Builders of bait boats and small underwater vehicles need a compact brushless thruster motor, complete with propeller and mount. It hangs at the edge of the hull and works wholly under water, in ponds and in the sea, for long runs ahead with short bursts astern. Owners change damaged propellers themselves with hand tools.

The boat's sensorless three-phase controller has 3.5 mm bullet sockets, an adjustable current limit and a stall cut-off. The hull offers a flat pad, 55 mm long and 28 mm wide, drilled for M3 screws that come up from inside. Two holes lie 18 mm apart across the pad, 20 mm from its astern edge. Two more lie on the centre line, 4.8 and 21.1 mm further forward. The motor may overhang the pad, but nothing that turns may touch it. Beyond the edge is open water.

| Item | Target or limit |
|---|---|
| Yearly volume | 1,500 |
| Thrust ahead at 14.8 V | 23.5 N |
| Thrust that bearings and mount must bear | 23.5 N, ahead and astern |
| Free speed | 350 rpm per volt, within 10% |
| Supply | 3 or 4 lithium cells, 11.1 or 14.8 V nominal; 24 V at most |
| Electrical input | 150 W at most |
| Length without leads | 140 mm at most |
| Motor body diameter, apart from the lead outlet | 32 mm at most |
| Propeller's swept diameter | 70 mm at most |
| Mass with leads | 170 g at most |
| Leads | at least 400 mm, to fit the controller's sockets |
| Protection | IP68, continuous immersion in fresh and salt water |

---

**What the thrust demands**

1. **Propeller: 60 mm, four blades, 62 mm pitch.** With a pitch close to the diameter, I take a thrust coefficient of 0.45 and a torque coefficient of 0.064.
   - At 3,800 rpm (63.3 turns a second), thrust is 0.45 × 1,000 × 63.3² × 0.06⁴ = 23.4 N.
   - Torque is 0.064 × 1,000 × 63.3² × 0.06⁵ = 0.2 N m, or 80 W at the shaft.
   - A 40 mm propeller loses. Over the disc less its 10 mm hub, the ideal power for this thrust is 74 W, against 49 W at 60 mm. At the same efficiency it takes about 120 W at the shaft, which leaves 30 W for every loss.
   - At the 70 mm limit, torque grows with diameter to 0.23 N m, and copper heat by 36%.

2. **Direct drive.** A 3:1 reducer would cut the motor's torque to 0.067 N m, but the wet rotor would turn at 11,400 rpm. Drag power in the water gap rises at least with the square of speed, so at least ninefold. The gears would also run in water.

**Letting the water in**

3. **A flooded motor.** A sealed housing needs a shaft seal, which wears, and one leak ends the motor. Here resin buries the windings, joints and magnets, and the bearings are stainless. Water enters by the 0.3 mm running gap and two 2 mm vents at the front, which also let the air out.

4. **Outer rotor.** Slots and iron take 5.7 mm of radius. At the 32 mm limit, an inner rotor gets a gap radius of 10.3 mm at most; an outer one gets about 13.4 mm. Torque per length goes with the square, so the inner rotor needs 1.7 times the stack. The outer rotor lets me stop at 28 mm diameter and 38 mm length.

5. **Gap.** The magnetic gap is 0.45 mm. A 0.1 mm resin film on each side leaves 0.25 mm of water.

**Torque from a 28 mm body**

6. **Twelve teeth, fourteen magnets.** Each magnet sends half its flux each way round the can. At about 0.8 T over a 4.3 mm arc, the 1 mm steel wall carries 1.7 T. Eight poles would need 1.75 mm of wall.

7. **Winding.** Each tooth has 12 turns of 0.45 mm wire, four teeth in series a phase, in star. I estimate 370 rpm per volt, 0.026 N m per ampere and 0.42 ohm between leads.
   - The rated 0.2 N m needs 0.2 / 0.026 = 7.7 A. An 11 A limit gives about 0.27 N m after drag, a third in hand.
   - The wire carries 7.7 / 0.159 = 48 A/mm², which calls for water cooling. Without it, 7.7² × 0.42 = 25 W into 8.4 g of copper heats the winding by nearly 8 K a second. With it, the steady temperature on long runs isn't shown: it has to be worked out for the copper heat on four full cells, 44 W with this propeller and more with a larger one, then measured.

8. **Core.** Forty-six sheets of 0.35 mm M270-35A make 16.1 mm. At 3,800 rpm, seven pole pairs reverse the flux at 443 Hz, so thin sheets are needed.

**Thrust both ways, without glue in its path**

9. **Base and bearing tube in one piece of 6061.** The tube carries the stator outside and two 684 bearings inside, 25.3 mm apart between centres. A separate tube would put a glued joint under thrust.
   - Ahead: propeller, adapter, cap, brass washer, front bearing, shoulder in the tube.
   - Astern: nut, stub shaft, adapter, its screws, cap, head of the motor shaft, grub screw, collar, washer, rear bearing, shoulder.

10. **Torque bypasses the motor shaft.** It runs from the magnets into the cap's fingers, through two M2.5 screws into the adapter, and through two dogs into the propeller's hub. Each dog takes 0.27 / (2 × 0.0035) = 39 N on about 8.7 mm², or 4.4 MPa.

11. **A separate stub shaft for the propeller.** One shaft from collar to nut would be 92 mm long, and a bent one would mean opening the motor. The stub screws into the adapter and comes out from the front.

**Hanging it on the pad**

12. **Angle bracket on the rear face.** A clamp round the body is out, since most of the body turns. With the axis 16.7 mm above the pad, the 28 mm body clears it by 2.7 mm. The weakest section is the foot at its paired holes: 23.5 N × 15.45 mm = 363 N mm on 19 × 2.5 mm gives 18 MPa. The holes' edges about double that to 37 MPa, against a fatigue strength of about 95 MPa for 6061-T6. The blades reach 13.3 mm below the pad's plane, beyond its edge.

**Leads**

13. Three 18 AWG leads in PVC, roughened so that epoxy bonds to it, leave the base's side through a notch. A ring-shaped board joins them to the phases and closes the star. They are about 500 mm long and end in 3.5 mm bullet plugs.

**Making, at 1,500 a year**

- Bracket: sawn from aluminium angle, milled, drilled, tapped, anodised.
- Base, cap, adapter, collar: turned from 6061 bar and tapped, all but the collar also milled; all but the adapter anodised.
- Sheets: 69,000 a year justify a progressive die. Varnish on the strip bonds the stack when baked.
- Board: etched, drilled and routed from FR4.
- Can: turned from mild steel tube, zinc plated and painted.
- Motor shaft and stub: 316, turned and ground.
- Propeller: milled from 6061 plate on both sides. The blades need a cutter's width between them, so 2.6 mm is left at the hub.
- Resins: sprayed, laid, poured, trickled or spun in, so none needs a mould. The base's mounting holes are blind to keep resin in.
- Bought: bearings, magnets, wire, washers, screws, nut, leads, plugs, sleeves and ties.

**Assembly**

1. Stack and bake the core, coat the slots, wind the coils.
2. Solder coil ends and leads to the board; test.
3. Slide board and stator on to the tube. Lay and cure the lead bead, pot the cup, coat the stator.
4. Press in both bearings.
5. Press the shaft into the cap up to its head, and the cap into the can. Glue in the magnets, coat them, balance.
6. Slide the rotor on with its front washer, fit the rear washer, push the collar home and lock it.
7. Fit the adapter, stub shaft, propeller and nut.
8. Screw on the bracket; fit the plugs.

For service, the nut frees the propeller. To draw the rotor, take off the bracket first, since it hides the collar's screw, then the collar.

**Check against the brief**

The model below still has the 60 mm propeller, unguarded; I won't release it until both the larger propeller and the guard are in.

| Target | Verdict |
|---|---|
| 1,500 a year | About six a working day, which suits the processes chosen; machine and curing times have yet to be added up |
| 23.5 N ahead at 14.8 V | Missed: about 22.4 N, estimated; 23.5 N comes at 15.3 V. The propeller must grow, within 70 mm and with its pitch in proportion, to give the thrust at a lower speed and voltage. Its size has to be worked out with the guard on, and the controller's current limit lowered to keep four full cells within 150 W |
| Bear 23.5 N both ways | Bracket met, 37 MPa against 95 MPa; bearing life in water and the grip of the collar's screw to be tested |
| 350 rpm per volt, within 10% | 370 estimated; to be tested |
| Supply up to 24 V | Only with the throttle limited to 70% above four cells |
| 150 W at most | 146 W estimated on four full cells; to be tested |
| Length 140 mm | 124.5 mm without the guard, which may add 15.5 mm at most; to be checked with it on |
| Body 32 mm | Met, 28 mm; the resin round the leads stands out 7.5 mm further on one side |
| Swept diameter 70 mm | Met, 60 mm |
| Clear of the pad | Met, 2.7 mm |
| Pad and its holes | Met; the foot is 37 × 25 mm on 55 × 28 mm, with M3 holes 18 mm apart, then 4.8 and 21.1 mm further forward |
| Mass 170 g | About 150 g estimated, before the guard and the larger propeller; to be weighed with both |
| Leads 400 mm, 3.5 mm plugs | Met, about 500 mm |
| IP68 | To be tested by soaking |

One hazard I don't accept: the propeller has no guard, and its blades can cut a hand. A fixed guard that keeps fingers out must go on the bracket and come off with hand tools for propeller changes; what it costs in thrust, length and mass has to be worked out.

Weak spots still open:

- There is no thermal cut-out. The motor may run loaded only under water, and relies on the controller's current limit and stall cut-off. At an 11 A stall, two phases heat by up to 24 K a second, so the buyer must be asked how soon it cuts off.
- The blades are shaped for ahead, so thrust astern has to be measured.
- The steel can depends on its zinc, paint and resin in salt water. A soak with scratched paint must show whether it has to become magnetic stainless steel.
- The adapter and propeller are bare 6061 against 316, which corrodes them in salt water; both must be anodised.
- A side blow at mid-hub loads the front bearing with 2.7 times its force; the guard has to take such blows.

design.py (build123d, millimetres) builds the pieces and their assembly, and ends with product, the parts list, where each made piece names the folder of its shop programs. Its other words: bodies: what moves as one, the first standing still; joins: how the copies of a body hold; joints: a tree, each at 0 in the pose drawn; cables: drawn only; order: each copy with the way it comes from, and how far; show: about six seconds of the product at work; stands: false if it is held, hung or bolted down; mounted: what a wall, door or bench holds; in_place: wound, tied or threaded where it sits; carries: the load of its use; yearly: how many are made in a year; spec: the ratings, loads, sizes and flows of such a product; drives: what moves each axis.

FILE: design.py
"""F2838-350KV flooded thruster: a potted 12-tooth, 14-pole outrunner that drives a 60 mm propeller directly."""
import functools
from math import cos, radians, sin, sqrt, tan

from build123d import *


# Names that end in _AT are stations along the shaft, from the rear face of the motor base.
# Round pieces are built along their own z, with their rear face at z = 0.
AXIS_HEIGHT = 16.7  # over the underside of the bracket's foot
AXIS_Z = 30.5
ROTOR_ANGLE = 116  # the drive dogs, from the lead side over the top
MOTOR_D, MOTOR_L, MOTOR_CHAMFER = 28, 38, 2
EDGE, LEAD_IN = 0.2, 0.3
DRILL_POINT = 0.3  # length of a 118 degree drill point, in diameters
M3, M3_PITCH, M3_CLEAR = 3, 0.5, 3.2
M4, M4_PITCH = 4, 0.7
M25, M25_PITCH, M25_CLEAR = 2.5, 0.45, 2.7

# Bracket
BRACKET_L, BRACKET_W, BRACKET_T, BRACKET_CORNER = 37, 25, 2.5, 2
COLLAR_HOLE_D, MOUNT_PCD, SPARE_PCD = 11.5, 18, 17
FOOT_HOLES = [(-7.7, -9), (-7.7, 9), (-12.5, 0), (-28.8, 0)]  # M3, for the hull
PAN_HEAD_D, PAN_HEAD_H, MOUNT_SCREW_L = 5, 1.8, 6

# Motor base, in one piece with the tube that carries stator and bearings
BASE_L, RUNNING_GAP = 9.8, 0.3
BASE_FLOOR, BASE_CUP_D, BOSS_D = 6, 24.6, 12  # the cup for board and resin, round the boss that the stator stops on
MOUNT_THREAD_L, MOUNT_HOLE_L = 4.3, 5.1  # blind, so that neither resin nor water passes
NOTCH_W, NOTCH_FLOOR, NOTCH_START, NOTCH_CORNER = 8.4, 4.8, 6.5, 3.2  # the leads drop into it from the rim
SEAT_R, SEAT_PCD, SEAT_ANGLES = 3.1, 19.8, (70, 180, 290)  # for the board's ears, uneven so that it goes in one way only

# Bearings, size 684, and their tube
BEARING_BORE, BEARING_D, BEARING_W = 4, 9, 4
SHAFT_D = BEARING_BORE - 0.01  # g6, so that the rotor can be drawn out
INNER_RING_D, OUTER_RING_BORE = 5.6, 7.4
REAR_BEARING_AT, FRONT_BEARING_AT = 1.7, 27
TUBE_END_AT, TUBE_D, TUBE_FLAT_R = FRONT_BEARING_AT + BEARING_W, 10.96, 5.2  # the flat clocks the stator
TUBE_MOUTH_D, TUBE_SEAT_D, TUBE_BORE = 11, BEARING_D - 0.01, 7.6
WASHER_D, WASHER_BORE, WASHER_T = 6, 4.1, 0.5

# Stator: 12 teeth, wound AabBCcaABbcC, four in series a phase, in star
TEETH, LAMINATIONS, LAMINATION_T = 12, 46, 0.35
STACK_AT, STACK_L = 10.4, LAMINATIONS * LAMINATION_T
STATOR_D, STATOR_BORE, STATOR_FLAT_R = 22.4, 11, TUBE_FLAT_R + 0.05
TOOTH_W, SLOT_ROOT_R, SLOT_TOP_R, SLOT_MOUTH, SLOT_CORNER = 1.9, 6.5, 10.5, 1.5, 0.2
INSULATION_T = 0.1
TURNS, WIRE_D = 12, 0.45  # 0.49 over the enamel, flyer wound in layers of 7, 4 and 1 where 14 have room; copper fills 43% of the slot
COIL_ROWS, COIL_GAP = [(6.55, 1), (10.15, 1.8)], 0.16  # radius, height of the end turns

# Resins
POTTING_END_AT = BASE_L - 0.2  # it finds its level just under the cup's rim
COAT_SKIN, COIL_SKIN, FLUTE_D, FLUTE_DEPTH = 0.1, 0.4, 1.1, 0.4  # the film on teeth and magnets, and on the end turns; it sinks in at the slots' mouths

# Connection board
BOARD_AT, BOARD_T, BOARD_D, BOARD_BORE = 7.2, 0.8, 22.4, BOSS_D + 0.4  # resin runs down round its rim
EAR_R, TAB_W, TAB_END = SEAT_R - 0.1, NOTCH_W - 0.6, 12
BOARD_VENT_D, BOARD_VENT_PCD = 2.5, 17.6
LEAD_D, CORE_D, LEAD_PITCH = 2.2, 1.1, 2.5  # 18 AWG in 105 C PVC, roughened where the epoxy bonds to it
PAD_HOLE_D, COIL_PAD_R, LEAD_PAD_X, LEAD_PAD_L = 1.2, 7.9, 10.2, 2.6
LEAD_PADS = [(LEAD_PAD_X, k * LEAD_PITCH) for k in (-1, 0, 1)]  # the cores lie flat on them, on the rear side
CORE_AT = BOARD_AT - CORE_D / 2

# Rotor
CAN_AT, CAP_AT = BASE_L + RUNNING_GAP, 28
POLES, MAGNET_L, MAGNET_ARC, AIR_GAP, GLUE_LINE = 14, 16, 21, 0.45, 0.03
MAGNET_AT, MAGNET_R = STACK_AT, STATOR_D / 2 + AIR_GAP
CAN_BORE, SPIGOT_D, SPIGOT_L = 26, 26.05, 3.1
FINGER_L = MAGNET_AT + MAGNET_L - (CAP_AT - SPIGOT_L)  # the spigot ends in fingers, which space the magnets and take their torque
FINGER_GAP_ARC = MAGNET_ARC + 0.5  # 0.1 of play
CAP_RECESS_D, CAP_WEB_AT, CAP_BORE = 23.4, TUBE_END_AT + WASHER_T, 4.5
VENT_D, VENT_PCD, VENT_L = 2, 11.2, 8.8  # through cap and adapter into the screw pockets: air leaves the bell, and water flushes it
COLLAR_D, COLLAR_BORE, COLLAR_AT = 10.5, 3, -4.3
COLLAR_L = REAR_BEARING_AT - WASHER_T - COLLAR_AT
COLLAR_SCREW_AT, GRUB_L, COLLAR_RECESS_D, COLLAR_RECESS_L = -1.9, 4, 4.2, 1.2  # the recess clears the shaft's cone
TAIL_D, TAIL_L, FLAT_R, FLAT_W = COLLAR_BORE - 0.02, 4.5, 1.1, 3.4  # the shaft's rear end
CONE_ANGLE = 30  # leads bearings and washers from the tail on to the journal
PRESS_D, PILOT_BORE, PILOT_L = CAP_BORE + 0.02, 6, 5  # the shaft's head stops on the cap, and centres the adapter
PILOT_D, SHAFT_L = PILOT_BORE - 0.04, MOTOR_L + PILOT_L - COLLAR_AT

# Bullet adapter
ADAPTER_D, ADAPTER_L, ADAPTER_STRAIGHT = 24, 25.3, 5
HUB_D, HUB_L, HUB_AT = 10, 16.5, MOTOR_L + ADAPTER_L
DOG_W, DOG_H, DOG_SLOT_W, DOG_SLOT_H = 2.8, 2.9, 3, 3.2
ADAPTER_PCD, POCKET_D, POCKET_FLOOR, GRUB_Z = 17.5, 5.9, 10, 20.7
HEAD_SEAT_D, HEAD_SEAT_Z, ADAPTER_SCREW_L = 5, 4.5, 10
NOSE_BORE, PILOT_DEPTH = 4.03, PILOT_L + 0.5
TIP_AT = 87.5
STUB_AT, STUB_D, STUB_THREAD_L = 46.5, M4 - 0.04, 9.5
NUT_AF, NUT_FLANGE_D, NUT_FLANGE_T, NUT_HEX_H, NUT_H = 7, 9.6, 0.9, 4.3, 5.8

# Propeller: the faces lie on a raked left-hand helicoid, the backs are ogival
BLADES, PROP_D, PITCH, RAKE, BLADE_Z, BLADE_ANGLE = 4, 60, 62, 10, 8.4, 22.5
BLADE_SPAN, ROOT_T, TIP_T, EDGE_T, ROOT_FILLET = 38, 1.6, 0.6, 0.5, 2
ROOT_GAP, ROOT_GAP_END = 2.6, 6.5  # room for the cutter between two blades at the hub
BLADE_OUTLINE = [(7.8, 5.9), (17.5, 11.8), (27.1, 8.2), (29.1, -7.4), (19.6, -11.5), (9.3, -6.3)]  # the ends of tangent arcs, leading edge first

# Leads, plugs and ties
BEAD_ROWS = [(12, 5.9, 14.5, 7.2), (14, 5.9, 13, 7), (16, 5.6, 10.5, 5.4), (18, 5, 9.2, 4.2), (20, 4.3, 7.8, 2.8)]  # distance from the axis, station, width, thickness
LEAD_ROWS = [(TAB_END + 0.1, CORE_AT), (14, 6.3), (16, 5.7), *(row[:2] for row in BEAD_ROWS[-2:]), (21.5, 3.7)]  # the jackets, from the board's edge through the bead
BEAD_CUFFS = (3.8, 3.2, 2.6)  # the resin runs out along each lead, over its last three rows
PLUG_D, PLUG_L, PLUG_FLANGE_D, CUP_D, CUP_L = 3.5, 7.5, 4.8, 4.4, 5  # 3.5 mm bullet, for the controller's sockets
SLEEVE_D, SLEEVE_L, SLEEVE_WALL = 3.2, 32, 0.5
PLUGS = [((-89.9, 78.9, 4.3), -71, -2), ((-90.9, 86.7, 6.7), -76, 6), ((-90, 88, 9.6), -64, 2)]  # the sleeve's mouth, heading, rise
LEAD_RUN = [((-4.1, 34.1, 27.8), (0.4, 2, 1.5)), ((-16.8, 52.1, 22), (3.1, 0.5, 1))]  # the middle lead, and the step to the next one
HANK_ROWS = [  # middle of the bundle, its twist, pitch of the leads and of the turns
    ((-34.1, 81.2, 7.7), 33, 2.4, 2.9), ((-43, 99, 10.1), 59, 2.5, 3.1), ((-63, 107.1, 8.5), 29, 3.8, 4.5), ((-81, 102.5, 6.8), 38, 3.8, 4.2),
    ((-86.8, 84.6, 6.4), 120, 2.5, 2.9), ((-75.5, 66.9, 4.6), 157, 2.7, 2.4), ((-52.4, 57.6, 5.3), 100, 3.9, 4), ((-37.3, 66.5, 5.4), 91, 3.4, 3.3)]
HANK_ARCH = {1: (-1.3, 0.9, 0.9), 2: (1.5, 3.5, -0.9), 3: (0.9, 2.7, 1.3)}  # the first turn stands proud at these rows: outward, up, and up from lead to lead
TIE_BORE, TIE_W, TIE_T, TIE_HEAD = 10.6, 2.5, 1, (4.2, 4.6, 4.4)
TIES = [(0, -30), (4, 42)]  # the row of the hank, the angle of the head


def polar(radius, angle):
    return radius * cos(radians(angle)), radius * sin(radians(angle))


def turned(profile):
    """Revolves a half section, given as (radius, z), about z."""
    with BuildSketch(Plane.XZ) as section:
        Polygon(*profile, align=None)
    with BuildPart() as piece:
        revolve(section.sketch, Axis.Z)
    return piece.part


def ring(outer_d, bore, length):
    return turned([(bore / 2, 0), (outer_d / 2, 0), (outer_d / 2, length), (bore / 2, length)])


# ---------------------------------------------------------------- fixed pieces

def make_bracket():
    upright = Plane.YZ.shift_origin((0, 0, AXIS_HEIGHT))
    with BuildPart() as bracket:
        with BuildSketch() as foot:
            Rectangle(BRACKET_L, BRACKET_W, align=(Align.MAX, Align.CENTER))
            fillet(foot.vertices().group_by(Axis.X)[0], BRACKET_CORNER)
            with Locations(*FOOT_HOLES):
                Circle(M3 / 2, mode=Mode.SUBTRACT)
        extrude(amount=BRACKET_T)
        with BuildSketch(upright):
            Circle(BRACKET_W / 2)
            Rectangle(BRACKET_W, AXIS_HEIGHT, align=(Align.CENTER, Align.MAX))
            Circle(COLLAR_HOLE_D / 2, mode=Mode.SUBTRACT)
            with PolarLocations(MOUNT_PCD / 2, 4, 45):
                Circle(M3_CLEAR / 2, mode=Mode.SUBTRACT)
            with PolarLocations(SPARE_PCD / 2, 4):
                Circle(M3_CLEAR / 2, mode=Mode.SUBTRACT)
        extrude(amount=-BRACKET_T)
        faces = [*bracket.faces().filter_by(Plane.XY), *bracket.faces().filter_by(Plane.YZ).sort_by(Axis.X)[1:]]
        chamfer([edge for face in faces for edge in face.edges() if not edge.is_interior], EDGE)  # broken edges and mouths
    return bracket.part


BASE_OUTSIDE = [(MOTOR_D / 2 - MOTOR_CHAMFER, 0), (MOTOR_D / 2, MOTOR_CHAMFER), (MOTOR_D / 2, BASE_L - EDGE), (MOTOR_D / 2 - EDGE, BASE_L), (BOSS_D / 2, BASE_L),
                (BOSS_D / 2, STACK_AT), (TUBE_D / 2, STACK_AT), (TUBE_D / 2, TUBE_END_AT - 2 * LEAD_IN), (TUBE_D / 2 - LEAD_IN, TUBE_END_AT)]
BASE_INSIDE = [(d / 2, at) for d, at in [
    (TUBE_SEAT_D + 2 * LEAD_IN, TUBE_END_AT), (TUBE_SEAT_D, TUBE_END_AT - LEAD_IN), (TUBE_SEAT_D, FRONT_BEARING_AT), (TUBE_BORE, FRONT_BEARING_AT),
    (TUBE_BORE, REAR_BEARING_AT + BEARING_W), (TUBE_SEAT_D, REAR_BEARING_AT + BEARING_W), (TUBE_SEAT_D, REAR_BEARING_AT + LEAD_IN),
    (TUBE_SEAT_D + 2 * LEAD_IN, REAR_BEARING_AT), (TUBE_MOUTH_D, REAR_BEARING_AT), (TUBE_MOUTH_D, LEAD_IN), (TUBE_MOUTH_D + 2 * LEAD_IN, 0)]]


@functools.cache
def base_hollow():
    """The cup, the seats of the board's ears and the notch for the leads."""
    with BuildPart() as hollow:
        with BuildSketch(Plane.XY.offset(BASE_FLOOR)):
            Circle(BASE_CUP_D / 2)
            Circle(BOSS_D / 2, mode=Mode.SUBTRACT)
        extrude(amount=BASE_L - BASE_FLOOR)
        with BuildSketch(Plane.XY.offset(BOARD_AT)), Locations(*(polar(SEAT_PCD / 2, angle) for angle in SEAT_ANGLES)):
            Circle(SEAT_R)
        extrude(amount=BASE_L - BOARD_AT)
        with BuildSketch(Plane.XY.offset(NOTCH_FLOOR)), Locations((NOTCH_START, 0)):
            RectangleRounded(MOTOR_D, NOTCH_W, NOTCH_CORNER, align=(Align.MIN, Align.CENTER))
        extrude(amount=BASE_L - NOTCH_FLOOR)
    return hollow.part


def make_base():
    with BuildPart() as base:
        add(turned(BASE_OUTSIDE + BASE_INSIDE))
        add(base_hollow(), mode=Mode.SUBTRACT)
        with Locations((TUBE_FLAT_R, 0, STACK_AT)):
            Box(TUBE_D, TUBE_D, TUBE_END_AT, align=(Align.MIN, Align.CENTER, Align.MIN), mode=Mode.SUBTRACT)
        with Locations(Plane.YX), PolarLocations(MOUNT_PCD / 2, 4, 45):
            CounterBoreHole((M3 - M3_PITCH) / 2, M3 / 2, MOUNT_THREAD_L, MOUNT_HOLE_L)
    return base.part


def stator_bore(d, flat_r):
    with BuildSketch() as bore:
        Circle(d / 2)
        with Locations((flat_r, 0)):
            Rectangle(d, d, align=(Align.MIN, Align.CENTER), mode=Mode.SUBTRACT)
    return bore.sketch


def slot_corners(coat=0.0):
    """One slot of the stator, about +x, open to the outside; a coat narrows it."""
    corners = []
    for radius in (SLOT_ROOT_R + coat, SLOT_TOP_R - coat):
        flank = TOOTH_W / 2 + coat
        corners.append(Vector(sqrt(radius ** 2 - flank ** 2), -flank).rotate(Axis.Z, 180 / TEETH))
    mouth = SLOT_MOUTH / 2 - coat
    side = [(c.X, c.Y) for c in corners] + [(SLOT_TOP_R - coat, mouth), (STATOR_D / 2 + 0.4, mouth)]
    return [(x, -y) for x, y in side] + side[::-1]


@functools.cache
def stator_outline(coat=0.0):
    with BuildSketch() as slot:
        Polygon(*slot_corners(coat), align=None)
        if not coat:
            fillet(slot.vertices(), SLOT_CORNER)
    with BuildSketch() as outline:
        Circle(STATOR_D / 2)
        with PolarLocations(0, TEETH):
            add(slot.sketch, mode=Mode.SUBTRACT)
    return outline.sketch


def make_lamination():
    with BuildPart() as lamination:
        with BuildSketch():
            add(stator_outline())
            add(stator_bore(STATOR_BORE, STATOR_FLAT_R), mode=Mode.SUBTRACT)
        extrude(amount=LAMINATION_T)
    return lamination.part


@functools.cache
def insulated_stack():
    with BuildPart() as stack:
        with BuildSketch(Plane.XY.offset(-INSULATION_T)):
            add(stator_outline(INSULATION_T))
            Circle(BOSS_D / 2, mode=Mode.SUBTRACT)
        extrude(amount=STACK_L + 2 * INSULATION_T)
    return stack.part


def make_slot_insulation():
    with BuildPart() as insulation:
        add(insulated_stack())
        extrude(stator_outline(), STACK_L, dir=(0, 0, 1), mode=Mode.SUBTRACT)
    return insulation.part


@functools.cache
def coil_body():
    with BuildPart() as body:
        for radius, end_turns in COIL_ROWS:
            width = 2 * radius * tan(radians(180 / TEETH)) - COIL_GAP
            with BuildSketch(Plane.YZ.offset(radius)):
                RectangleRounded(width, STACK_L + 2 * (INSULATION_T + end_turns), 0.9 * end_turns)
        loft(ruled=True)
    return body.part


def make_coil():
    with BuildPart() as coil:
        add(coil_body())
        Box(STATOR_D, TOOTH_W + 2 * INSULATION_T, STACK_L + 2 * INSULATION_T, mode=Mode.SUBTRACT)
    return coil.part


@functools.cache
def board_outline():
    with BuildSketch() as outline:
        Circle(BOARD_D / 2)
        with Locations(*(polar(SEAT_PCD / 2, angle) for angle in SEAT_ANGLES)):
            Circle(EAR_R)
        Rectangle(TAB_END, TAB_W, align=(Align.MIN, Align.CENTER))
        fillet(outline.vertices(), 0.6)
        Circle(BOARD_BORE / 2, mode=Mode.SUBTRACT)
        with PolarLocations(BOARD_VENT_PCD / 2, 2, 90):
            Circle(BOARD_VENT_D / 2, mode=Mode.SUBTRACT)
    return outline.sketch


def make_board():
    with BuildPart() as board:
        extrude(board_outline(), BOARD_T, dir=(0, 0, 1))
        with Locations(*LEAD_PADS, *(polar(COIL_PAD_R, 60 * n) for n in range(6))):
            Hole(PAD_HOLE_D / 2)
    return board.part


def lead_plane(distance, at):
    return Plane.YZ.shift_origin((0, 0, at)).offset(distance)


@functools.cache
def lead_ways():
    """The three leads, from their pads to the outside."""
    with BuildPart() as ways:
        for _, y in LEAD_PADS:
            for row in LEAD_ROWS:
                with BuildSketch(lead_plane(*row)), Locations((y, 0)):
                    Circle(LEAD_D / 2)
            loft(ruled=True)
            with BuildSketch(lead_plane(*LEAD_ROWS[0])), Locations((y, 0)):
                Rectangle(CORE_D, CORE_D)  # a core in its solder
            extrude(amount=LEAD_PAD_X - LEAD_PAD_L / 2 - LEAD_ROWS[0][0])
    return ways.part


@functools.cache
def coil_ring():
    with BuildPart() as coils:
        with Locations((0, 0, STACK_AT + STACK_L / 2)), PolarLocations(0, TEETH, 180 / TEETH):
            add(coil_body())
    return coils.part


DAM = Plane.YZ.offset(BASE_CUP_D / 2 + 0.2)  # where the bead shuts the notch


def make_potting():
    """Fills the cup, over the board and all its joints."""
    with BuildPart() as potting:
        add(base_hollow())
        split(bisect_by=DAM, keep=Keep.BOTTOM)
        split(bisect_by=Plane.XY.offset(POTTING_END_AT), keep=Keep.BOTTOM)
        extrude(Pos(0, 0, BOARD_AT) * board_outline(), BOARD_T, dir=(0, 0, 1), mode=Mode.SUBTRACT)
        add(coil_ring(), mode=Mode.SUBTRACT)
        add(lead_ways(), mode=Mode.SUBTRACT)
    return potting.part


def make_stator_coat():
    """Soaks the slots, and clings to teeth and end turns as a film, from the potting to the tube."""
    tips, front, (coil_r, end_turns) = STATOR_D / 2 + COAT_SKIN, STACK_AT + STACK_L, COIL_ROWS[-1]
    flank, top = coil_r / cos(radians(180 / TEETH)) + COIL_SKIN, front + INSULATION_T + end_turns + COIL_SKIN
    with BuildPart() as coat:
        add(turned([(BOSS_D / 2, POTTING_END_AT), (flank, POTTING_END_AT), (tips, STACK_AT - COIL_SKIN), (tips, front + COIL_SKIN), (flank, front + 2 * COIL_SKIN),
                    (flank, top - COIL_SKIN), (flank - COIL_SKIN, top), (0, top - 2 * COIL_SKIN), (0, front), (BOSS_D / 2, front)]))
        extrude(stator_bore(TUBE_D, TUBE_FLAT_R), TUBE_END_AT, dir=(0, 0, 1), mode=Mode.SUBTRACT)
        with PolarLocations(tips - FLUTE_DEPTH + FLUTE_D / 2, TEETH):
            Cylinder(FLUTE_D / 2, TUBE_END_AT, align=(Align.CENTER, Align.CENTER, Align.MIN), mode=Mode.SUBTRACT)
        with Locations((0, 0, STACK_AT)):
            add(insulated_stack(), mode=Mode.SUBTRACT)
        add(coil_ring(), mode=Mode.SUBTRACT)
    return coat.part


def make_lead_bead():
    with BuildPart() as plug:
        add(turned(BASE_OUTSIDE + BASE_INSIDE))
        add(base_hollow(), mode=Mode.INTERSECT)
        split(bisect_by=DAM, keep=Keep.TOP)
    with BuildPart() as bead:
        for distance, at, width, thickness in BEAD_ROWS:
            with BuildSketch(lead_plane(distance, at)):
                SlotOverall(width, thickness)
        loft()
        for _, y in LEAD_PADS:
            for row, d in zip(LEAD_ROWS[-3:], BEAD_CUFFS):
                with BuildSketch(lead_plane(*row)), Locations((y, 0)):
                    Circle(d / 2)
            loft(ruled=True)
        add(turned(BASE_OUTSIDE + BASE_INSIDE), mode=Mode.SUBTRACT)
        add(plug.part)
        add(lead_ways(), mode=Mode.SUBTRACT)
    return bead.part


# ---------------------------------------------------------------- turning pieces

CAN_L = CAP_AT - CAN_AT
CAN_OUTSIDE = [(MOTOR_D / 2 - EDGE, 0), (MOTOR_D / 2, EDGE), (MOTOR_D / 2, CAN_L - EDGE), (MOTOR_D / 2 - EDGE, CAN_L)]
CAN_INSIDE = [(CAN_BORE / 2 + LEAD_IN, CAN_L), (CAN_BORE / 2, CAN_L - LEAD_IN), (CAN_BORE / 2, LEAD_IN), (CAN_BORE / 2 + LEAD_IN, 0)]


def make_rotor_can():
    return turned(CAN_OUTSIDE + CAN_INSIDE)


CAP_L, CAP_RECESS = MOTOR_L - CAP_AT + SPIGOT_L, CAP_WEB_AT - CAP_AT + SPIGOT_L
CAP_OUTSIDE = [(SPIGOT_D / 2 - LEAD_IN / 2, 0), (SPIGOT_D / 2, LEAD_IN), (SPIGOT_D / 2, SPIGOT_L), (MOTOR_D / 2 - EDGE, SPIGOT_L), (MOTOR_D / 2, SPIGOT_L + EDGE),
               (MOTOR_D / 2, CAP_L - MOTOR_CHAMFER), (ADAPTER_D / 2, CAP_L)]
CAP_INSIDE = [(CAP_BORE / 2 + LEAD_IN, CAP_L), (CAP_BORE / 2, CAP_L - LEAD_IN), (CAP_BORE / 2, CAP_RECESS), (CAP_RECESS_D / 2, CAP_RECESS), (CAP_RECESS_D / 2, 0)]


def sector(inner_r, outer_r, arc):
    with BuildSketch() as piece:
        Circle(outer_r)
        Circle(inner_r, mode=Mode.SUBTRACT)
        Polygon((0, 0), polar(MOTOR_D, -arc / 2), polar(MOTOR_D, arc / 2), align=None, mode=Mode.INTERSECT)
    return piece.sketch


@functools.cache
def make_front_cap():
    with BuildPart() as cap:
        add(turned(CAP_OUTSIDE + CAP_INSIDE))
        with BuildSketch(), PolarLocations(0, POLES):
            add(sector(STATOR_D / 2, MOTOR_D / 2, FINGER_GAP_ARC))
        extrude(amount=FINGER_L, mode=Mode.SUBTRACT)
        with Locations((0, 0, CAP_L)), PolarLocations(ADAPTER_PCD / 2, 2, 90):
            Hole(M25 / 2)
        with Locations((0, 0, CAP_L)), PolarLocations(VENT_PCD / 2, 2, 90):
            Hole(VENT_D / 2)
    return cap.part


def make_magnet():
    with BuildPart() as magnet:
        extrude(sector(MAGNET_R, CAN_BORE / 2 - GLUE_LINE, MAGNET_ARC), MAGNET_L, dir=(0, 0, 1))
        chamfer(magnet.edges().filter_by(GeomType.LINE).filter_by(Plane.XY), LEAD_IN)
    return magnet.part


def make_magnet_coat():
    """Lines the bell from its mouth to the cap's web, over the magnets and the joint of can and cap."""
    bore, fingers, web = MAGNET_R - COAT_SKIN, CAP_AT - SPIGOT_L - CAN_AT, CAP_WEB_AT - CAN_AT
    with BuildPart() as coat:
        add(turned([(bore, 0), *CAN_INSIDE[:1:-1], (CAN_BORE / 2, fingers), (CAP_RECESS_D / 2, fingers), (CAP_RECESS_D / 2, web), (bore, web)]))
        with BuildSketch(Plane.XY.offset(MAGNET_AT - CAN_AT)), PolarLocations(0, POLES):
            add(sector(MAGNET_R, MOTOR_D / 2, MAGNET_ARC))
        extrude(amount=MAGNET_L, mode=Mode.SUBTRACT)
    return coat.part


FLAT_Z, PRESS_Z, HEAD_Z = COLLAR_SCREW_AT - COLLAR_AT, CAP_WEB_AT + EDGE - COLLAR_AT, MOTOR_L - COLLAR_AT
CONE_L = (SHAFT_D - TAIL_D) / 2 / tan(radians(CONE_ANGLE))
SHAFT_OUTSIDE = [(TAIL_D / 2 - EDGE, 0), (TAIL_D / 2, EDGE), (TAIL_D / 2, TAIL_L), (SHAFT_D / 2, TAIL_L + CONE_L), (SHAFT_D / 2, PRESS_Z), (PRESS_D / 2, PRESS_Z + 2 * LEAD_IN),
                 (PRESS_D / 2, HEAD_Z), (PILOT_D / 2, HEAD_Z), (PILOT_D / 2, SHAFT_L - 2 * LEAD_IN), (PILOT_D / 2 - LEAD_IN, SHAFT_L)]


def make_motor_shaft():
    with BuildPart() as shaft:
        add(turned([(0, 0), *SHAFT_OUTSIDE, (0, SHAFT_L)]))
        with Locations((FLAT_R, 0, FLAT_Z)):
            Box(SHAFT_D, SHAFT_D, FLAT_W, align=(Align.MIN, Align.CENTER, Align.CENTER), mode=Mode.SUBTRACT)
    return shaft.part


COLLAR_OUTSIDE = [(COLLAR_D / 2 - EDGE, 0), (COLLAR_D / 2, EDGE), (COLLAR_D / 2, COLLAR_L - EDGE), (COLLAR_D / 2 - EDGE, COLLAR_L)]
COLLAR_INSIDE = [(COLLAR_RECESS_D / 2, COLLAR_L), (COLLAR_RECESS_D / 2, COLLAR_L - COLLAR_RECESS_L + DRILL_POINT * (COLLAR_RECESS_D - COLLAR_BORE)),
                 (COLLAR_BORE / 2, COLLAR_L - COLLAR_RECESS_L), (COLLAR_BORE / 2, 0)]


def make_shaft_collar():
    with BuildPart() as collar:
        add(turned(COLLAR_OUTSIDE + COLLAR_INSIDE))
        with BuildSketch(Plane.YZ.shift_origin((0, 0, FLAT_Z))):
            Circle(M3 / 2)
        extrude(amount=COLLAR_D, mode=Mode.SUBTRACT)
    return collar.part


OGIVE_R = ((ADAPTER_L - ADAPTER_STRAIGHT) ** 2 + ((ADAPTER_D - HUB_D) / 2) ** 2) / (ADAPTER_D - HUB_D)
NOSE_L = ADAPTER_L + DOG_H
NOSE_BORE_L = MOTOR_L + NOSE_L - STUB_AT - STUB_THREAD_L  # the stub shaft is screwed home on the end of its thread
PILOT_INSIDE = [(PILOT_BORE / 2 + LEAD_IN, 0), (PILOT_BORE / 2, LEAD_IN), (PILOT_BORE / 2, PILOT_DEPTH)]


def make_adapter():
    with BuildPart() as adapter:
        with BuildSketch(Plane.XZ):
            with BuildLine():
                Polyline((HUB_D / 2, ADAPTER_L), (HUB_D / 2, NOSE_L), (NOSE_BORE / 2, NOSE_L), (NOSE_BORE / 2, NOSE_L - NOSE_BORE_L),
                         (M4 / 2, NOSE_L - NOSE_BORE_L), (M4 / 2, PILOT_DEPTH), *PILOT_INSIDE[::-1], (ADAPTER_D / 2, 0), (ADAPTER_D / 2, ADAPTER_STRAIGHT))
                TangentArc((ADAPTER_D / 2, ADAPTER_STRAIGHT), (HUB_D / 2, ADAPTER_L), tangent=(0, 1))
            make_face()
        revolve(axis=Axis.Z)
        with BuildSketch(Plane.XY.offset(ADAPTER_L)):  # leaves the two drive dogs
            Circle(HUB_D)
            Rectangle(2 * HUB_D, DOG_W, mode=Mode.SUBTRACT)
        extrude(amount=DOG_H, mode=Mode.SUBTRACT)
        with Locations((0, 0, NOSE_L)), PolarLocations(ADAPTER_PCD / 2, 2, 90):
            Hole(POCKET_D / 2, NOSE_L - POCKET_FLOOR)
            CounterBoreHole(M25_CLEAR / 2, HEAD_SEAT_D / 2, NOSE_L - HEAD_SEAT_Z)
        with PolarLocations(VENT_PCD / 2, 2, 90):  # they open beside the screw heads
            add(turned([(0, 0), (VENT_D / 2, 0), (VENT_D / 2, VENT_L), (0, VENT_L + DRILL_POINT * VENT_D)]), mode=Mode.SUBTRACT)
        with BuildSketch(Plane.YZ.shift_origin((0, 0, GRUB_Z))):
            Circle(M3 / 2)
        extrude(amount=ADAPTER_D, both=True, mode=Mode.SUBTRACT)
    return adapter.part


STUB_L, THREAD_CHAMFER = TIP_AT - STUB_AT, 0.5
STUB_OUTSIDE = [(M4 / 2 - THREAD_CHAMFER, 0), (M4 / 2, THREAD_CHAMFER), (M4 / 2, STUB_THREAD_L), (STUB_D / 2, STUB_THREAD_L), (STUB_D / 2, STUB_L - STUB_THREAD_L),
                (M4 / 2, STUB_L - STUB_THREAD_L), (M4 / 2, STUB_L - THREAD_CHAMFER), (M4 / 2 - THREAD_CHAMFER, STUB_L)]


def make_stub_shaft():
    return turned([(0, 0), *STUB_OUTSIDE, (0, STUB_L)])


def blade_height(radius, angle, side):
    """Height of a blade's face (side 1, toward the nut) or back (side -1) over the hub's rear end."""
    helicoid = BLADE_Z + radius * tan(radians(RAKE)) - PITCH * angle / 360
    thickest = ROOT_T + (TIP_T - ROOT_T) * (radius - HUB_D / 2) / ((PROP_D - HUB_D) / 2)
    ogive = (thickest - EDGE_T) * (1 - (angle / BLADE_SPAN) ** 2) if side < 0 else 0
    return helicoid + side * (EDGE_T / 2 + ogive) * sqrt(1 + (PITCH / (radians(360) * radius)) ** 2)


def blade_plan():
    """A blade as seen along the shaft, on +x."""
    passage = [Vector(along, -ROOT_GAP / 2).rotate(Axis.Z, 180 / BLADES) for along in (HUB_D / 2 - 1, ROOT_GAP_END)]
    leading, trailing = [(p.X, p.Y) for p in passage], [(p.X, -p.Y) for p in passage]
    with BuildSketch() as plan:
        with BuildLine():
            edge = Polyline(trailing[1], trailing[0], *leading)
            for end in (*BLADE_OUTLINE, trailing[1]):
                edge = TangentArc(edge @ 1, end, tangent=edge % 1)
        make_face()
    return plan.sketch


@functools.cache
def blade():
    root, blend, tip = HUB_D / 2 - 0.1, HUB_D / 2 + ROOT_FILLET, PROP_D / 2 + 1
    with BuildPart() as piece:
        for angle in range(-40, 41, 10):
            flare = ROOT_FILLET * (1.3 - 0.9 * (angle / BLADE_SPAN) ** 2)
            with BuildSketch(Plane.XZ.rotated((0, 0, angle))):
                with BuildLine():
                    ends = []
                    for side in (1, -1):
                        span = [Vector(r, blade_height(r, angle, side)) for r in (blend, 13, 21, tip)]
                        corner = span[0] + (span[0] - span[1]) * (0.85 * ROOT_FILLET / (span[1].X - blend))
                        foot = Vector(root, corner.Y + side * flare)
                        Bezier(foot, corner, span[0])
                        Bezier(*span)
                        ends.append((foot, span[-1]))
                    Line(ends[0][0], ends[1][0])
                    Line(ends[0][1], ends[1][1])
                make_face()
        loft()
        extrude(blade_plan(), 2 * HUB_L, both=True, mode=Mode.INTERSECT)
    return piece.part


@functools.cache
def make_propeller():
    with BuildPart() as propeller:
        Cylinder(HUB_D / 2, HUB_L, rotation=(0, 0, 180 / BLADES), align=(Align.CENTER, Align.CENTER, Align.MIN))
        with PolarLocations(0, BLADES):
            add(blade())
        Hole(M4 / 2)  # 4 mm bore and drive-dog slot, as on model boat propellers
        Box(HUB_D + 1, DOG_SLOT_W, 2 * DOG_SLOT_H, rotation=(0, 0, -BLADE_ANGLE), mode=Mode.SUBTRACT)
    return propeller.part


# ---------------------------------------------------------------- bought pieces

def shank(d, length):
    return [(0, -length), (0.38 * d, -length), (d / 2, 0.12 * d - length), (d / 2, 0)]


def make_bracket_screw():
    with BuildPart() as screw:
        add(turned([*shank(M3, MOUNT_SCREW_L), (PAN_HEAD_D / 2, 0), (PAN_HEAD_D / 2, PAN_HEAD_H), (0, PAN_HEAD_H)]))
        fillet(screw.edges().sort_by(Axis.Z)[-1], 1)
        with BuildSketch(Plane.XY.offset(PAN_HEAD_H)):
            Rectangle(3, 0.8)
            Rectangle(0.8, 3)
        extrude(amount=-1.3, mode=Mode.SUBTRACT)
    return screw.part


def make_adapter_screw():
    with BuildPart() as screw:
        add(turned([*shank(M25, ADAPTER_SCREW_L), (2.25, 0), (2.25, 2.25), (2.05, 2.5), (0, 2.5)]))
        with BuildSketch(Plane.XY.offset(2.5)):
            RegularPolygon(2 / 2, 6, major_radius=False)
        extrude(amount=-1.38, mode=Mode.SUBTRACT)
    return screw.part


def make_grub_screw():
    with BuildPart() as screw:
        add(turned([*shank(M3, GRUB_L), (0, 0)]))
        with BuildSketch():
            RegularPolygon(1.5 / 2, 6, major_radius=False)
        extrude(amount=-1.56, mode=Mode.SUBTRACT)
    return screw.part


def make_lock_nut():
    with BuildPart() as nut:
        with BuildSketch():
            RegularPolygon(NUT_AF / 2, 6, major_radius=False)
        extrude(amount=NUT_HEX_H)
        add(turned([(0, 0), (NUT_AF, 0), (NUT_AF, NUT_HEX_H - 2), (NUT_AF / 2 - 0.1, NUT_HEX_H), (0, NUT_HEX_H)]), mode=Mode.INTERSECT)
        add(turned([(0, 0), (NUT_FLANGE_D / 2, 0), (NUT_FLANGE_D / 2, NUT_FLANGE_T), (NUT_AF / 2 - 0.2, NUT_FLANGE_T + 0.6), (NUT_AF / 2 - 0.2, NUT_H), (0, NUT_H)]))
        fillet(nut.edges().sort_by(Axis.Z)[-1], 0.7)
        fillet(nut.edges().filter_by(GeomType.CIRCLE).group_by(SortBy.RADIUS)[-1].filter_by_position(Axis.Z, 0, NUT_FLANGE_T), LEAD_IN)
        with Locations((0, 0, NUT_H)):
            CounterBoreHole(M4 / 2, 2.4, 0.3)
    return nut.part


def make_bearing_outer():
    with BuildPart() as outer:
        add(ring(BEARING_D, OUTER_RING_BORE, BEARING_W))
        with Locations((0, 0, 0.3)):
            add(ring(OUTER_RING_BORE, INNER_RING_D + 0.2, BEARING_W - 0.6))
    return outer.part


def make_bearing_inner():
    return ring(INNER_RING_D, BEARING_BORE, BEARING_W)


def make_thrust_washer():
    return ring(WASHER_D, WASHER_BORE, WASHER_T)


def make_bullet_plug():
    """The solder cup lies below z = 0, the pin with its slit spring cage above."""
    r = PLUG_D / 2
    with BuildPart() as plug:
        add(turned([(0, -1), (LEAD_D / 2 + 0.2, -1), (LEAD_D / 2 + 0.2, -CUP_L), (CUP_D / 2, -CUP_L), (CUP_D / 2, 0), (PLUG_FLANGE_D / 2, 0), (PLUG_FLANGE_D / 2, 0.6), (r, 0.6),
                    (r, 1.2), (r + 0.2, 3.3), (r, 5.4), (r - 0.2, 5.4), (r - 0.2, 5.7), (r, 5.7), (r, PLUG_L), (0, PLUG_L)]))
        fillet(plug.edges().sort_by(Axis.Z)[-1], 1.1)
        with Locations((0, 0, 3.3)), PolarLocations(r + 0.2, 6):
            Box(0.8, 0.35, 3.6, mode=Mode.SUBTRACT)
    return plug.part


def make_sleeve():
    neck, outside = -CUP_L - 2.5, CUP_D / 2 + SLEEVE_WALL
    with BuildPart() as sleeve:
        add(turned([(CUP_D / 2, 0), (CUP_D / 2, -CUP_L), (LEAD_D / 2, neck), (LEAD_D / 2, -SLEEVE_L), (SLEEVE_D / 2, -SLEEVE_L), (SLEEVE_D / 2, neck),
                    (outside, -CUP_L - 0.3), (outside, -3.2), (outside - 0.2, -2.6), (outside, -2), (outside, -0.3), (outside - 0.2, 0)]))  # waisted over the cup
    return sleeve.part


def make_cable_tie():
    with BuildPart() as tie:
        with Locations((TIE_BORE / 2 + TIE_HEAD[0] / 2 + 0.3, 0)):
            Box(*TIE_HEAD)
        fillet(tie.edges(), 0.6)
        with Locations((0, 0, -TIE_W / 2)):
            add(ring(TIE_BORE + 2 * TIE_T, TIE_BORE, TIE_W))
    return tie.part


# ---------------------------------------------------------------- places

def on_axis(at, angle=0.0):
    """The place at a station of the shaft: z along the shaft, x turned from the lead side by the angle."""
    return Location(Plane.YZ.shift_origin((0, 0, AXIS_Z)).offset(at)) * Rot(0, 0, angle)


def point(at, radius=0.0, angle=0.0):
    return (on_axis(at, angle) * Pos(radius, 0, 0)).position


def grub_place(at, angle, tip_radius):
    return on_axis(at, angle) * Pos(tip_radius + GRUB_L, 0, 0) * Rot(0, 90, 0)


def plug_place(mouth, heading, rise):
    way = Vector(*polar(cos(radians(rise)), heading), sin(radians(rise)))
    return Location(Plane(Vector(mouth) + way * SLEEVE_L, z_dir=way))


def hank_plane(row):
    """The section through the hank of leads at a row: x outward, y up."""
    before, centre, after = (Vector(HANK_ROWS[(row + n) % len(HANK_ROWS)][0]) for n in (-1, 0, 1))
    outward = (after - before).cross(Vector(0, 0, 1))
    return Plane(centre, x_dir=outward, z_dir=outward.cross(Vector(0, 0, 1)))


def through(points, ways=None):
    """A fixed cable's points, each with its direction: toward its neighbours, where none is given."""
    chords = [b - a for a, b in zip([points[0], *points], [*points[1:], points[-1]])]
    return [["frame", [round(v, 2) for v in p], [round(v, 3) for v in (ways or {}).get(n, chord).normalized()]] for n, (p, chord) in enumerate(zip(points, chords))]


def lead(k):
    """Lead k (-1, 0, 1): from the board through the bead, two and a half times round the hank, and into its plug."""
    height, rows = AXIS_Z + k * LEAD_PITCH, len(HANK_ROWS)
    points = [Vector(at, distance, height) for distance, at in LEAD_ROWS]
    points += [Vector(middle) + Vector(step) * k for middle, step in LEAD_RUN]
    for n in range(2 * rows + rows // 2):
        turn, row = divmod(n, rows)
        _, twist, lead_pitch, turn_pitch = HANK_ROWS[row]
        layer = turn - 1 + max(row - rows // 2, 0) / (rows // 2)
        outward, up, tilt = HANK_ARCH.get(n, (0, 0, 0))
        points.append(hank_plane(row).from_local_coords(Vector(k * lead_pitch, -layer * turn_pitch).rotate(Axis.Z, twist) + Vector(outward, up + k * tilt)))
    plug = Plane(plug_place(*PLUGS[k + 1]))
    points += [plug.from_local_coords((0, 0, z)) for z in (-SLEEVE_L, -1)]
    return {"d": LEAD_D, "finish": "#2a68d4 plastic", "through": through(points, {0: Vector(-0.1, 1, 0), len(LEAD_ROWS) - 1: Vector(-0.4, 1, 0), len(points) - 2: plug.z_dir})}


def lead_core(k):
    """The stripped end of a lead, soldered straight along its pad."""
    return {"d": CORE_D, "finish": "copper", "through": through([Vector(CORE_AT, y, AXIS_Z + k * LEAD_PITCH) for y in (LEAD_PAD_X - LEAD_PAD_L / 2, LEAD_ROWS[0][0])])}


def winding_links(phase):
    """A phase's wire between its four coils: in from its pad, across to the opposite pair of teeth, and out to the star point."""
    half, (inner_r, _), (outer_r, _) = 180 / TEETH, *COIL_ROWS
    start, front = 60 * phase, STACK_AT + STACK_L
    runs = [[point(BOARD_AT, COIL_PAD_R, pad), point(BOARD_AT + BOARD_T, COIL_PAD_R, pad), point(STACK_AT - 1, COIL_PAD_R, pad + side * half * 0.6)] for pad, side in ((start, -1), (start + 180, 1))]
    runs += [[point(front + 0.8, outer_r - 0.5, pair + side * half / 2) for side in (-1, 1)] for pair in (start, start + 180)]
    runs += [[point(front + 0.9 + 0.5 * phase, inner_r - 0.35 * (0 < n < 6), start + half + n * (180 - 2 * half) / 6) for n in range(7)]]
    return [{"d": WIRE_D, "finish": "copper", "through": through(run)} for run in runs]

if __name__ == "__main__":
    bracket_screw, grub_screw, adapter_screw = make_bracket_screw(), make_grub_screw(), make_adapter_screw()
    lamination, coil, magnet = make_lamination(), make_coil(), make_magnet()
    outer_ring, inner_ring, washer = make_bearing_outer(), make_bearing_inner(), make_thrust_washer()
    plug, sleeve, tie = make_bullet_plug(), make_sleeve(), make_cable_tie()
    assembly = Compound(children=[
        Pos(0, 0, AXIS_Z - AXIS_HEIGHT) * make_bracket(),  # Bracket-1
        *[on_axis(-BRACKET_T, 45 + 90 * n) * Pos(MOUNT_PCD / 2, 0, 0) * Rot(180, 0, 0) * bracket_screw for n in range(4)],  # Bracket screw
        on_axis(0) * make_base(),  # Motor base-1
        on_axis(BOARD_AT) * make_board(),  # Connection board-1
        *[on_axis(STACK_AT + n * LAMINATION_T) * lamination for n in range(LAMINATIONS)],  # Stator lamination
        on_axis(STACK_AT) * make_slot_insulation(),  # Slot insulation-1
        *[on_axis(STACK_AT + STACK_L / 2, (n + 0.5) * 360 / TEETH) * coil for n in range(TEETH)],  # Stator coil
        on_axis(0) * make_potting(),  # Stator potting-1
        on_axis(0) * make_stator_coat(),  # Stator coat-1
        on_axis(0) * make_lead_bead(),  # Lead bead-1
        *[on_axis(at) * outer_ring for at in (REAR_BEARING_AT, FRONT_BEARING_AT)],  # Bearing outer ring
        *[on_axis(at) * inner_ring for at in (REAR_BEARING_AT, FRONT_BEARING_AT)],  # Bearing inner ring
        *[on_axis(at) * washer for at in (REAR_BEARING_AT - WASHER_T, TUBE_END_AT)],  # Thrust washer
        on_axis(COLLAR_AT, ROTOR_ANGLE + 180) * make_motor_shaft(),  # Motor shaft-1
        on_axis(COLLAR_AT, ROTOR_ANGLE + 180) * make_shaft_collar(),  # Shaft collar-1
        grub_place(COLLAR_SCREW_AT, ROTOR_ANGLE + 180, FLAT_R) * grub_screw,  # Grub screw-1
        on_axis(CAN_AT, ROTOR_ANGLE) * make_rotor_can(),  # Rotor can-1
        *[on_axis(MAGNET_AT, ROTOR_ANGLE + n * 360 / POLES) * magnet for n in range(POLES)],  # Rotor magnet
        on_axis(CAN_AT, ROTOR_ANGLE) * make_magnet_coat(),  # Magnet coat-1
        on_axis(CAP_AT - SPIGOT_L, ROTOR_ANGLE) * make_front_cap(),  # Front cap-1
        on_axis(MOTOR_L, ROTOR_ANGLE) * make_adapter(),  # Bullet adapter-1
        *[on_axis(MOTOR_L + HEAD_SEAT_Z, ROTOR_ANGLE + a) * Pos(ADAPTER_PCD / 2, 0, 0) * adapter_screw for a in (90, 270)],  # Adapter screw
        on_axis(STUB_AT) * make_stub_shaft(),  # Stub shaft-1
        *[grub_place(MOTOR_L + GRUB_Z, ROTOR_ANGLE + a, STUB_D / 2) * grub_screw for a in (0, 180)],  # Grub screw
        on_axis(HUB_AT, ROTOR_ANGLE + BLADE_ANGLE) * make_propeller(),  # Propeller-1
        on_axis(HUB_AT + HUB_L, 15) * make_lock_nut(),  # Lock nut-1
        *[plug_place(*p) * plug for p in PLUGS],  # Bullet plug
        *[plug_place(*p) * sleeve for p in PLUGS],  # Plug sleeve
        *[Location(hank_plane(row)) * Rot(0, 0, angle) * tie for row, angle in TIES],  # Cable tie
    ])


def copies(name, count, first=1):
    return [f"{name}-{n}" for n in range(first, first + count)]


def thread(male, d, pitch, start, end):
    return {"male": male, "d": d, "pitch": pitch, "from": list(start), "to": list(end)}


ALUMINIUM, STAINLESS = "aluminium 6061-T6", "stainless steel 316"
BLACK, SILVER = "#141416 anodised aluminium", "aluminium"
FORE, AFT = [1, 0, 0], [-1, 0, 0]
SHEETS, COILS, MAGNETS = copies("Stator lamination", LAMINATIONS), copies("Stator coil", TEETH), copies("Rotor magnet", POLES)
THRUST = 23.5


def radial(angle):
    return [0, *polar(1, angle)]


def plug_way(k):
    return list(Plane(plug_place(*PLUGS[k])).z_dir)


product = {
    "name": "F2838-350KV underwater thruster",
    "yearly": 1500,
    "pieces": {
        "Bracket": {"folder": "bracket", "material": ALUMINIUM, "finish": "#12aed0 anodised aluminium"},
        "Motor base": {"folder": "motor_base", "material": ALUMINIUM, "finish": BLACK},
        "Connection board": {"folder": "connection_board", "material": "FR4", "finish": "green plastic"},
        "Stator lamination": {"folder": "stator_lamination", "material": "electrical steel M270-35A", "finish": "steel"},
        "Motor shaft": {"folder": "motor_shaft", "material": STAINLESS, "finish": "stainless steel"},
        "Shaft collar": {"folder": "shaft_collar", "material": ALUMINIUM, "finish": BLACK},
        "Rotor can": {"folder": "rotor_can", "material": "mild steel S235", "finish": "#0c0c0d paint"},
        "Front cap": {"folder": "front_cap", "material": ALUMINIUM, "finish": BLACK},
        "Bullet adapter": {"folder": "bullet_adapter", "material": ALUMINIUM, "finish": SILVER,
                           "threads": [thread(False, M4, M4_PITCH, (0, 0, NOSE_L - NOSE_BORE_L), (0, 0, PILOT_DEPTH))]},
        "Stub shaft": {"folder": "stub_shaft", "material": STAINLESS, "finish": "stainless steel",
                       "threads": [thread(True, M4, M4_PITCH, (0, 0, 0), (0, 0, STUB_THREAD_L)), thread(True, M4, M4_PITCH, (0, 0, STUB_L), (0, 0, STUB_L - STUB_THREAD_L))]},
        "Propeller": {"folder": "propeller", "material": ALUMINIUM, "finish": SILVER},
        # Wire and resins are bought by weight. No resin needs a mould: each finds its level, clings as a film or is spun true. A coil's turns are one solid
        "Stator coil": {"bought": f"enamelled copper winding wire {WIRE_D} mm, grade 1, class 200, {TURNS} turns", "material": "copper", "finish": "copper", "grams": 0.7},
        "Slot insulation": {"bought": "epoxy insulating resin, fused on as powder", "material": "epoxy", "finish": "#2f6b3c plastic", "grams": 0.4},
        "Stator potting": {"bought": "heat-conducting epoxy potting resin, poured under vacuum", "material": "epoxy", "finish": "#1c1c1e plastic", "grams": 1.5},
        "Stator coat": {"bought": "heat-conducting epoxy impregnating resin, class H", "material": "epoxy", "finish": "clear", "grams": 1.3},
        "Lead bead": {"bought": "black epoxy sealing resin, non-sagging", "material": "epoxy", "finish": "#08080a plastic", "grams": 0.3},
        "Magnet coat": {"bought": "epoxy coating resin", "material": "epoxy", "finish": "#1c1c1e plastic", "grams": 0.6},
        "Rotor magnet": {"bought": f"N45H arc magnet {MAGNET_L} x 4.7 x 1.3, nickel plated", "material": "neodymium", "finish": "nickel", "grams": 0.71},
        "Bearing outer ring": {"bought": "BEARING 684", "material": "stainless steel", "finish": "stainless steel"},
        "Bearing inner ring": {"bought": "BEARING 684", "material": "stainless steel", "finish": "stainless steel"},
        "Thrust washer": {"bought": "brass shim washer 4 x 6 x 0.5", "material": "brass", "finish": "brass", "grams": 0.07},
        # The bracket, adapter and grub screws and the stub shaft go in with medium threadlocker.
        "Bracket screw": {"bought": f"small-head pan screw PM3x{MOUNT_SCREW_L}, head 5 x 1.8, cross recess, stainless A4", "material": STAINLESS, "finish": "stainless steel", "grams": 0.5,
                          "threads": [thread(True, M3, M3_PITCH, (0, 0, 0), (0, 0, -MOUNT_SCREW_L))]},
        "Adapter screw": {"bought": f"ISO4762 M2.5x{ADAPTER_SCREW_L}", "material": STAINLESS, "finish": "stainless steel"},
        "Grub screw": {"bought": f"ISO4026 M3x{GRUB_L}", "material": STAINLESS, "finish": "stainless steel"},
        "Lock nut": {"bought": "flanged nylon-insert lock nut M4, 7 across flats, stainless A4", "material": STAINLESS, "finish": "stainless steel", "grams": 1.5,
                     "threads": [thread(False, M4, M4_PITCH, (0, 0, 0), (0, 0, NUT_HEX_H))]},
        "Bullet plug": {"bought": "3.5 mm gold bullet plug, male, 40 A", "material": "brass", "finish": "#a9803f brass", "grams": 1},
        "Plug sleeve": {"bought": "heat-shrink sleeve 6/2, adhesive lined", "material": "polyolefin", "finish": "#1d1d1f rubber", "grams": 0.2},
        "Cable tie": {"bought": "nylon cable tie 2.5 x 100, trimmed", "material": "PA6", "finish": "#e2e4f0 plastic", "grams": 0.2},
    },
    "bodies": {
        "frame": ["Bracket-1"],
        "rotor": ["Motor shaft-1", "Shaft collar-1", "Rotor can-1", "Magnet coat-1", "Front cap-1", "Bullet adapter-1", "Stub shaft-1", "Propeller-1", "Lock nut-1",
                  *MAGNETS, *copies("Bearing inner ring", 2), *copies("Thrust washer", 2), *copies("Grub screw", 3), *copies("Adapter screw", 2)],
    },
    "joins": [
        *[[sheet, below, "glue"] for below, sheet in zip(SHEETS, SHEETS[1:])],  # the strip's bonding varnish, baked
        *[[sheet, "Motor base-1", "glue"] for sheet in SHEETS],
        ["Slot insulation-1", SHEETS[0], "glue"],
        *[[name, "Slot insulation-1", "tie"] for name in COILS],  # wound tight on its tooth
        ["Lead bead-1", "Motor base-1", "glue"],
        *[["Stator potting-1", name, "glue"] for name in ("Motor base-1", "Connection board-1", "Lead bead-1")],
        *[["Stator coat-1", name, "glue"] for name in ("Motor base-1", "Slot insulation-1", "Stator potting-1")],
        *[[name, "Motor base-1", "press"] for name in copies("Bearing outer ring", 2)],
        ["Motor shaft-1", "Front cap-1", "press"],
        ["Rotor can-1", "Front cap-1", "press"],  # on a knurled spigot, wet with epoxy that fills the knurl and the seam
        *[[name, piece, "glue"] for name in MAGNETS for piece in ("Rotor can-1", "Front cap-1")],
        *[["Magnet coat-1", name, "glue"] for name in ("Rotor can-1", "Front cap-1")],
        *[[f"Plug sleeve-{n}", f"Bullet plug-{n}", "crimp"] for n in (1, 2, 3)],  # shrunk on with heat
        *[["Cable tie-2", f"Plug sleeve-{n}", "tie"] for n in (2, 3)],
    ],
    "joints": [{"name": "propeller", "type": "hinge", "on": "frame", "moves": "rotor", "at": list(point(FRONT_BEARING_AT)), "axis": FORE}],
    # The winding gives 370 rpm/V (nominally 350) and 0.026 N m/A, with 0.42 ohm between two leads and 0.06 mH a phase.
    # The propeller takes 3800 rpm and 0.2 N m for the rated 23.5 N. Warm, with 15 degrees of advance, and with leads and drag counted, the motor gives
    # 15 N on 11.1 V (56 W), 22.4 N on 14.8 V (110 W), 23.5 N on 15.3 V (118 W) and 26.7 N on four full cells, 16.8 V (146 W, of which 44 W heat the copper).
    # The speed is the nominal one without load on 24 V, 8400 rpm.
    "drives": [{"joint": "propeller", "by": ["Stator coil-1", "Rotor magnet-1"], "rated": 0.2, "peak": 0.27, "speed": 50400, "brake": False}],
    # Supply: one rail of three or four lithium cells, nominally 11.1 to 14.8 V, and 10 A, from the boat's battery through its 10 A fuse, stop switch and sensorless 30 A controller.
    # The controller is set to limit the phase current to 11 A and to cut off on a stall; on 24 V, the most allowed, its throttle is limited to 70%.
    # The controller's three outputs reach the motor by the bullet plugs and leads U, V, W; the board joins these to the phases and closes the star.
    # There is no brake, encoder, sensor or fan.
    "cables": [cable for k in (-1, 0, 1) for cable in (lead(k), lead_core(k), *winding_links(k))],
    "order": [
        {"put": ["Motor base-1"]},
        {"group": "stator", "steps": [
            {"put": SHEETS[:1]},
            *[{"put": [sheet], "from": FORE, "travel": 5} for sheet in SHEETS[1:]],  # stacked in the die, then baked to one core on a flatted mandrel
            {"put": ["Slot insulation-1"], "in_place": "poured"},  # sprayed on as powder and fused
            *[{"put": [name], "in_place": "wound"} for name in COILS]]},
        # On the mandrel, the coil ends are drawn through the board, and they and the leads are soldered on its open rear side and tested.
        # Board and stator then slide on together: ears into their seats, leads into the notch, core on to its flat and shoulder.
        {"put": ["Connection board-1", "@stator"], "from": FORE, "travel": 26},
        {"put": ["Lead bead-1"], "in_place": "poured"},  # laid round the leads and cured first, so that the cup is tight
        {"put": ["Stator potting-1"], "in_place": "poured"},  # with the tube upright
        {"put": ["Stator coat-1"], "in_place": "poured"},  # trickled on twice as the warm stator turns, with the bore plugged, and wiped to size over the teeth
        {"put": ["Bearing outer ring-1", "Bearing inner ring-1"], "from": AFT, "travel": 8},
        {"put": ["Bearing outer ring-2", "Bearing inner ring-2"], "from": FORE, "travel": 6},
        {"group": "bell", "steps": [
            {"put": ["Front cap-1"]},
            {"put": ["Motor shaft-1"], "from": FORE, "travel": 45},  # the journal passes free, and the head stops the press
            {"put": ["Rotor can-1"], "from": AFT, "travel": 35},
            *[{"put": MAGNETS[pole::2], "from": AFT, "travel": 32} for pole in (0, 1)],  # north, then south: each down between two fingers, into a bed of epoxy
            {"put": ["Magnet coat-1"], "in_place": "poured"},  # spun on the shaft until it gels, with a tape ring on the mouth as a weir; the bell is then balanced
            {"put": ["Thrust washer-2"], "from": AFT, "travel": 38}]},
        {"put": ["@bell"], "from": FORE, "travel": 38},
        {"put": ["Thrust washer-1"], "from": AFT, "travel": 8},
        {"put": ["Shaft collar-1"], "from": AFT, "travel": 8},  # pushed home on the washer with 5 N, which takes up the end float
        {"put": ["Grub screw-1"], "from": radial(ROTOR_ANGLE + 180), "travel": 20},
        {"put": ["Bullet adapter-1"], "from": FORE, "travel": 8},
        {"put": copies("Adapter screw", 2), "from": FORE, "travel": 35},
        {"put": ["Stub shaft-1"], "from": FORE, "travel": 20},
        {"put": ["Grub screw-2"], "from": radial(ROTOR_ANGLE), "travel": 14},
        {"put": ["Grub screw-3"], "from": radial(ROTOR_ANGLE + 180), "travel": 14},
        {"put": ["Propeller-1"], "from": FORE, "travel": 26},
        {"put": ["Lock nut-1"], "from": FORE, "travel": 10},
        {"put": ["Bracket-1"], "from": AFT, "travel": 8},
        {"put": copies("Bracket screw", 4), "from": AFT, "travel": 12},
        *[{"put": [f"Plug sleeve-{k + 1}"], "from": plug_way(k), "travel": 35} for k in range(3)],  # slid on wide, and shrunk once the plug is soldered
        *[{"put": [f"Bullet plug-{k + 1}"], "from": plug_way(k), "travel": 8} for k in range(3)],
        {"put": copies("Cable tie", 2), "in_place": "tied"},
    ],
    "show": [{"move": {"propeller": 180}, "seconds": 1}, {"move": {"propeller": 1440}, "seconds": 2.5, "steady": True},
             {"move": {"propeller": 1260}, "seconds": 1}, {"move": {"propeller": 360}, "seconds": 2, "steady": True}],
    "stands": False,
    "mounted": ["Bracket-1"],
    "carries": [{"on": ["Propeller-1"], "newtons": THRUST, "way": AFT}],
    "spec": {"grams": 150, "volts": 14.8, "watts": 150, "ip": 68,
             "loads": [{"on": "Propeller-1", "newtons": THRUST, "way": FORE}, {"joint": "propeller", "newton_metres": 0.27}]},
}
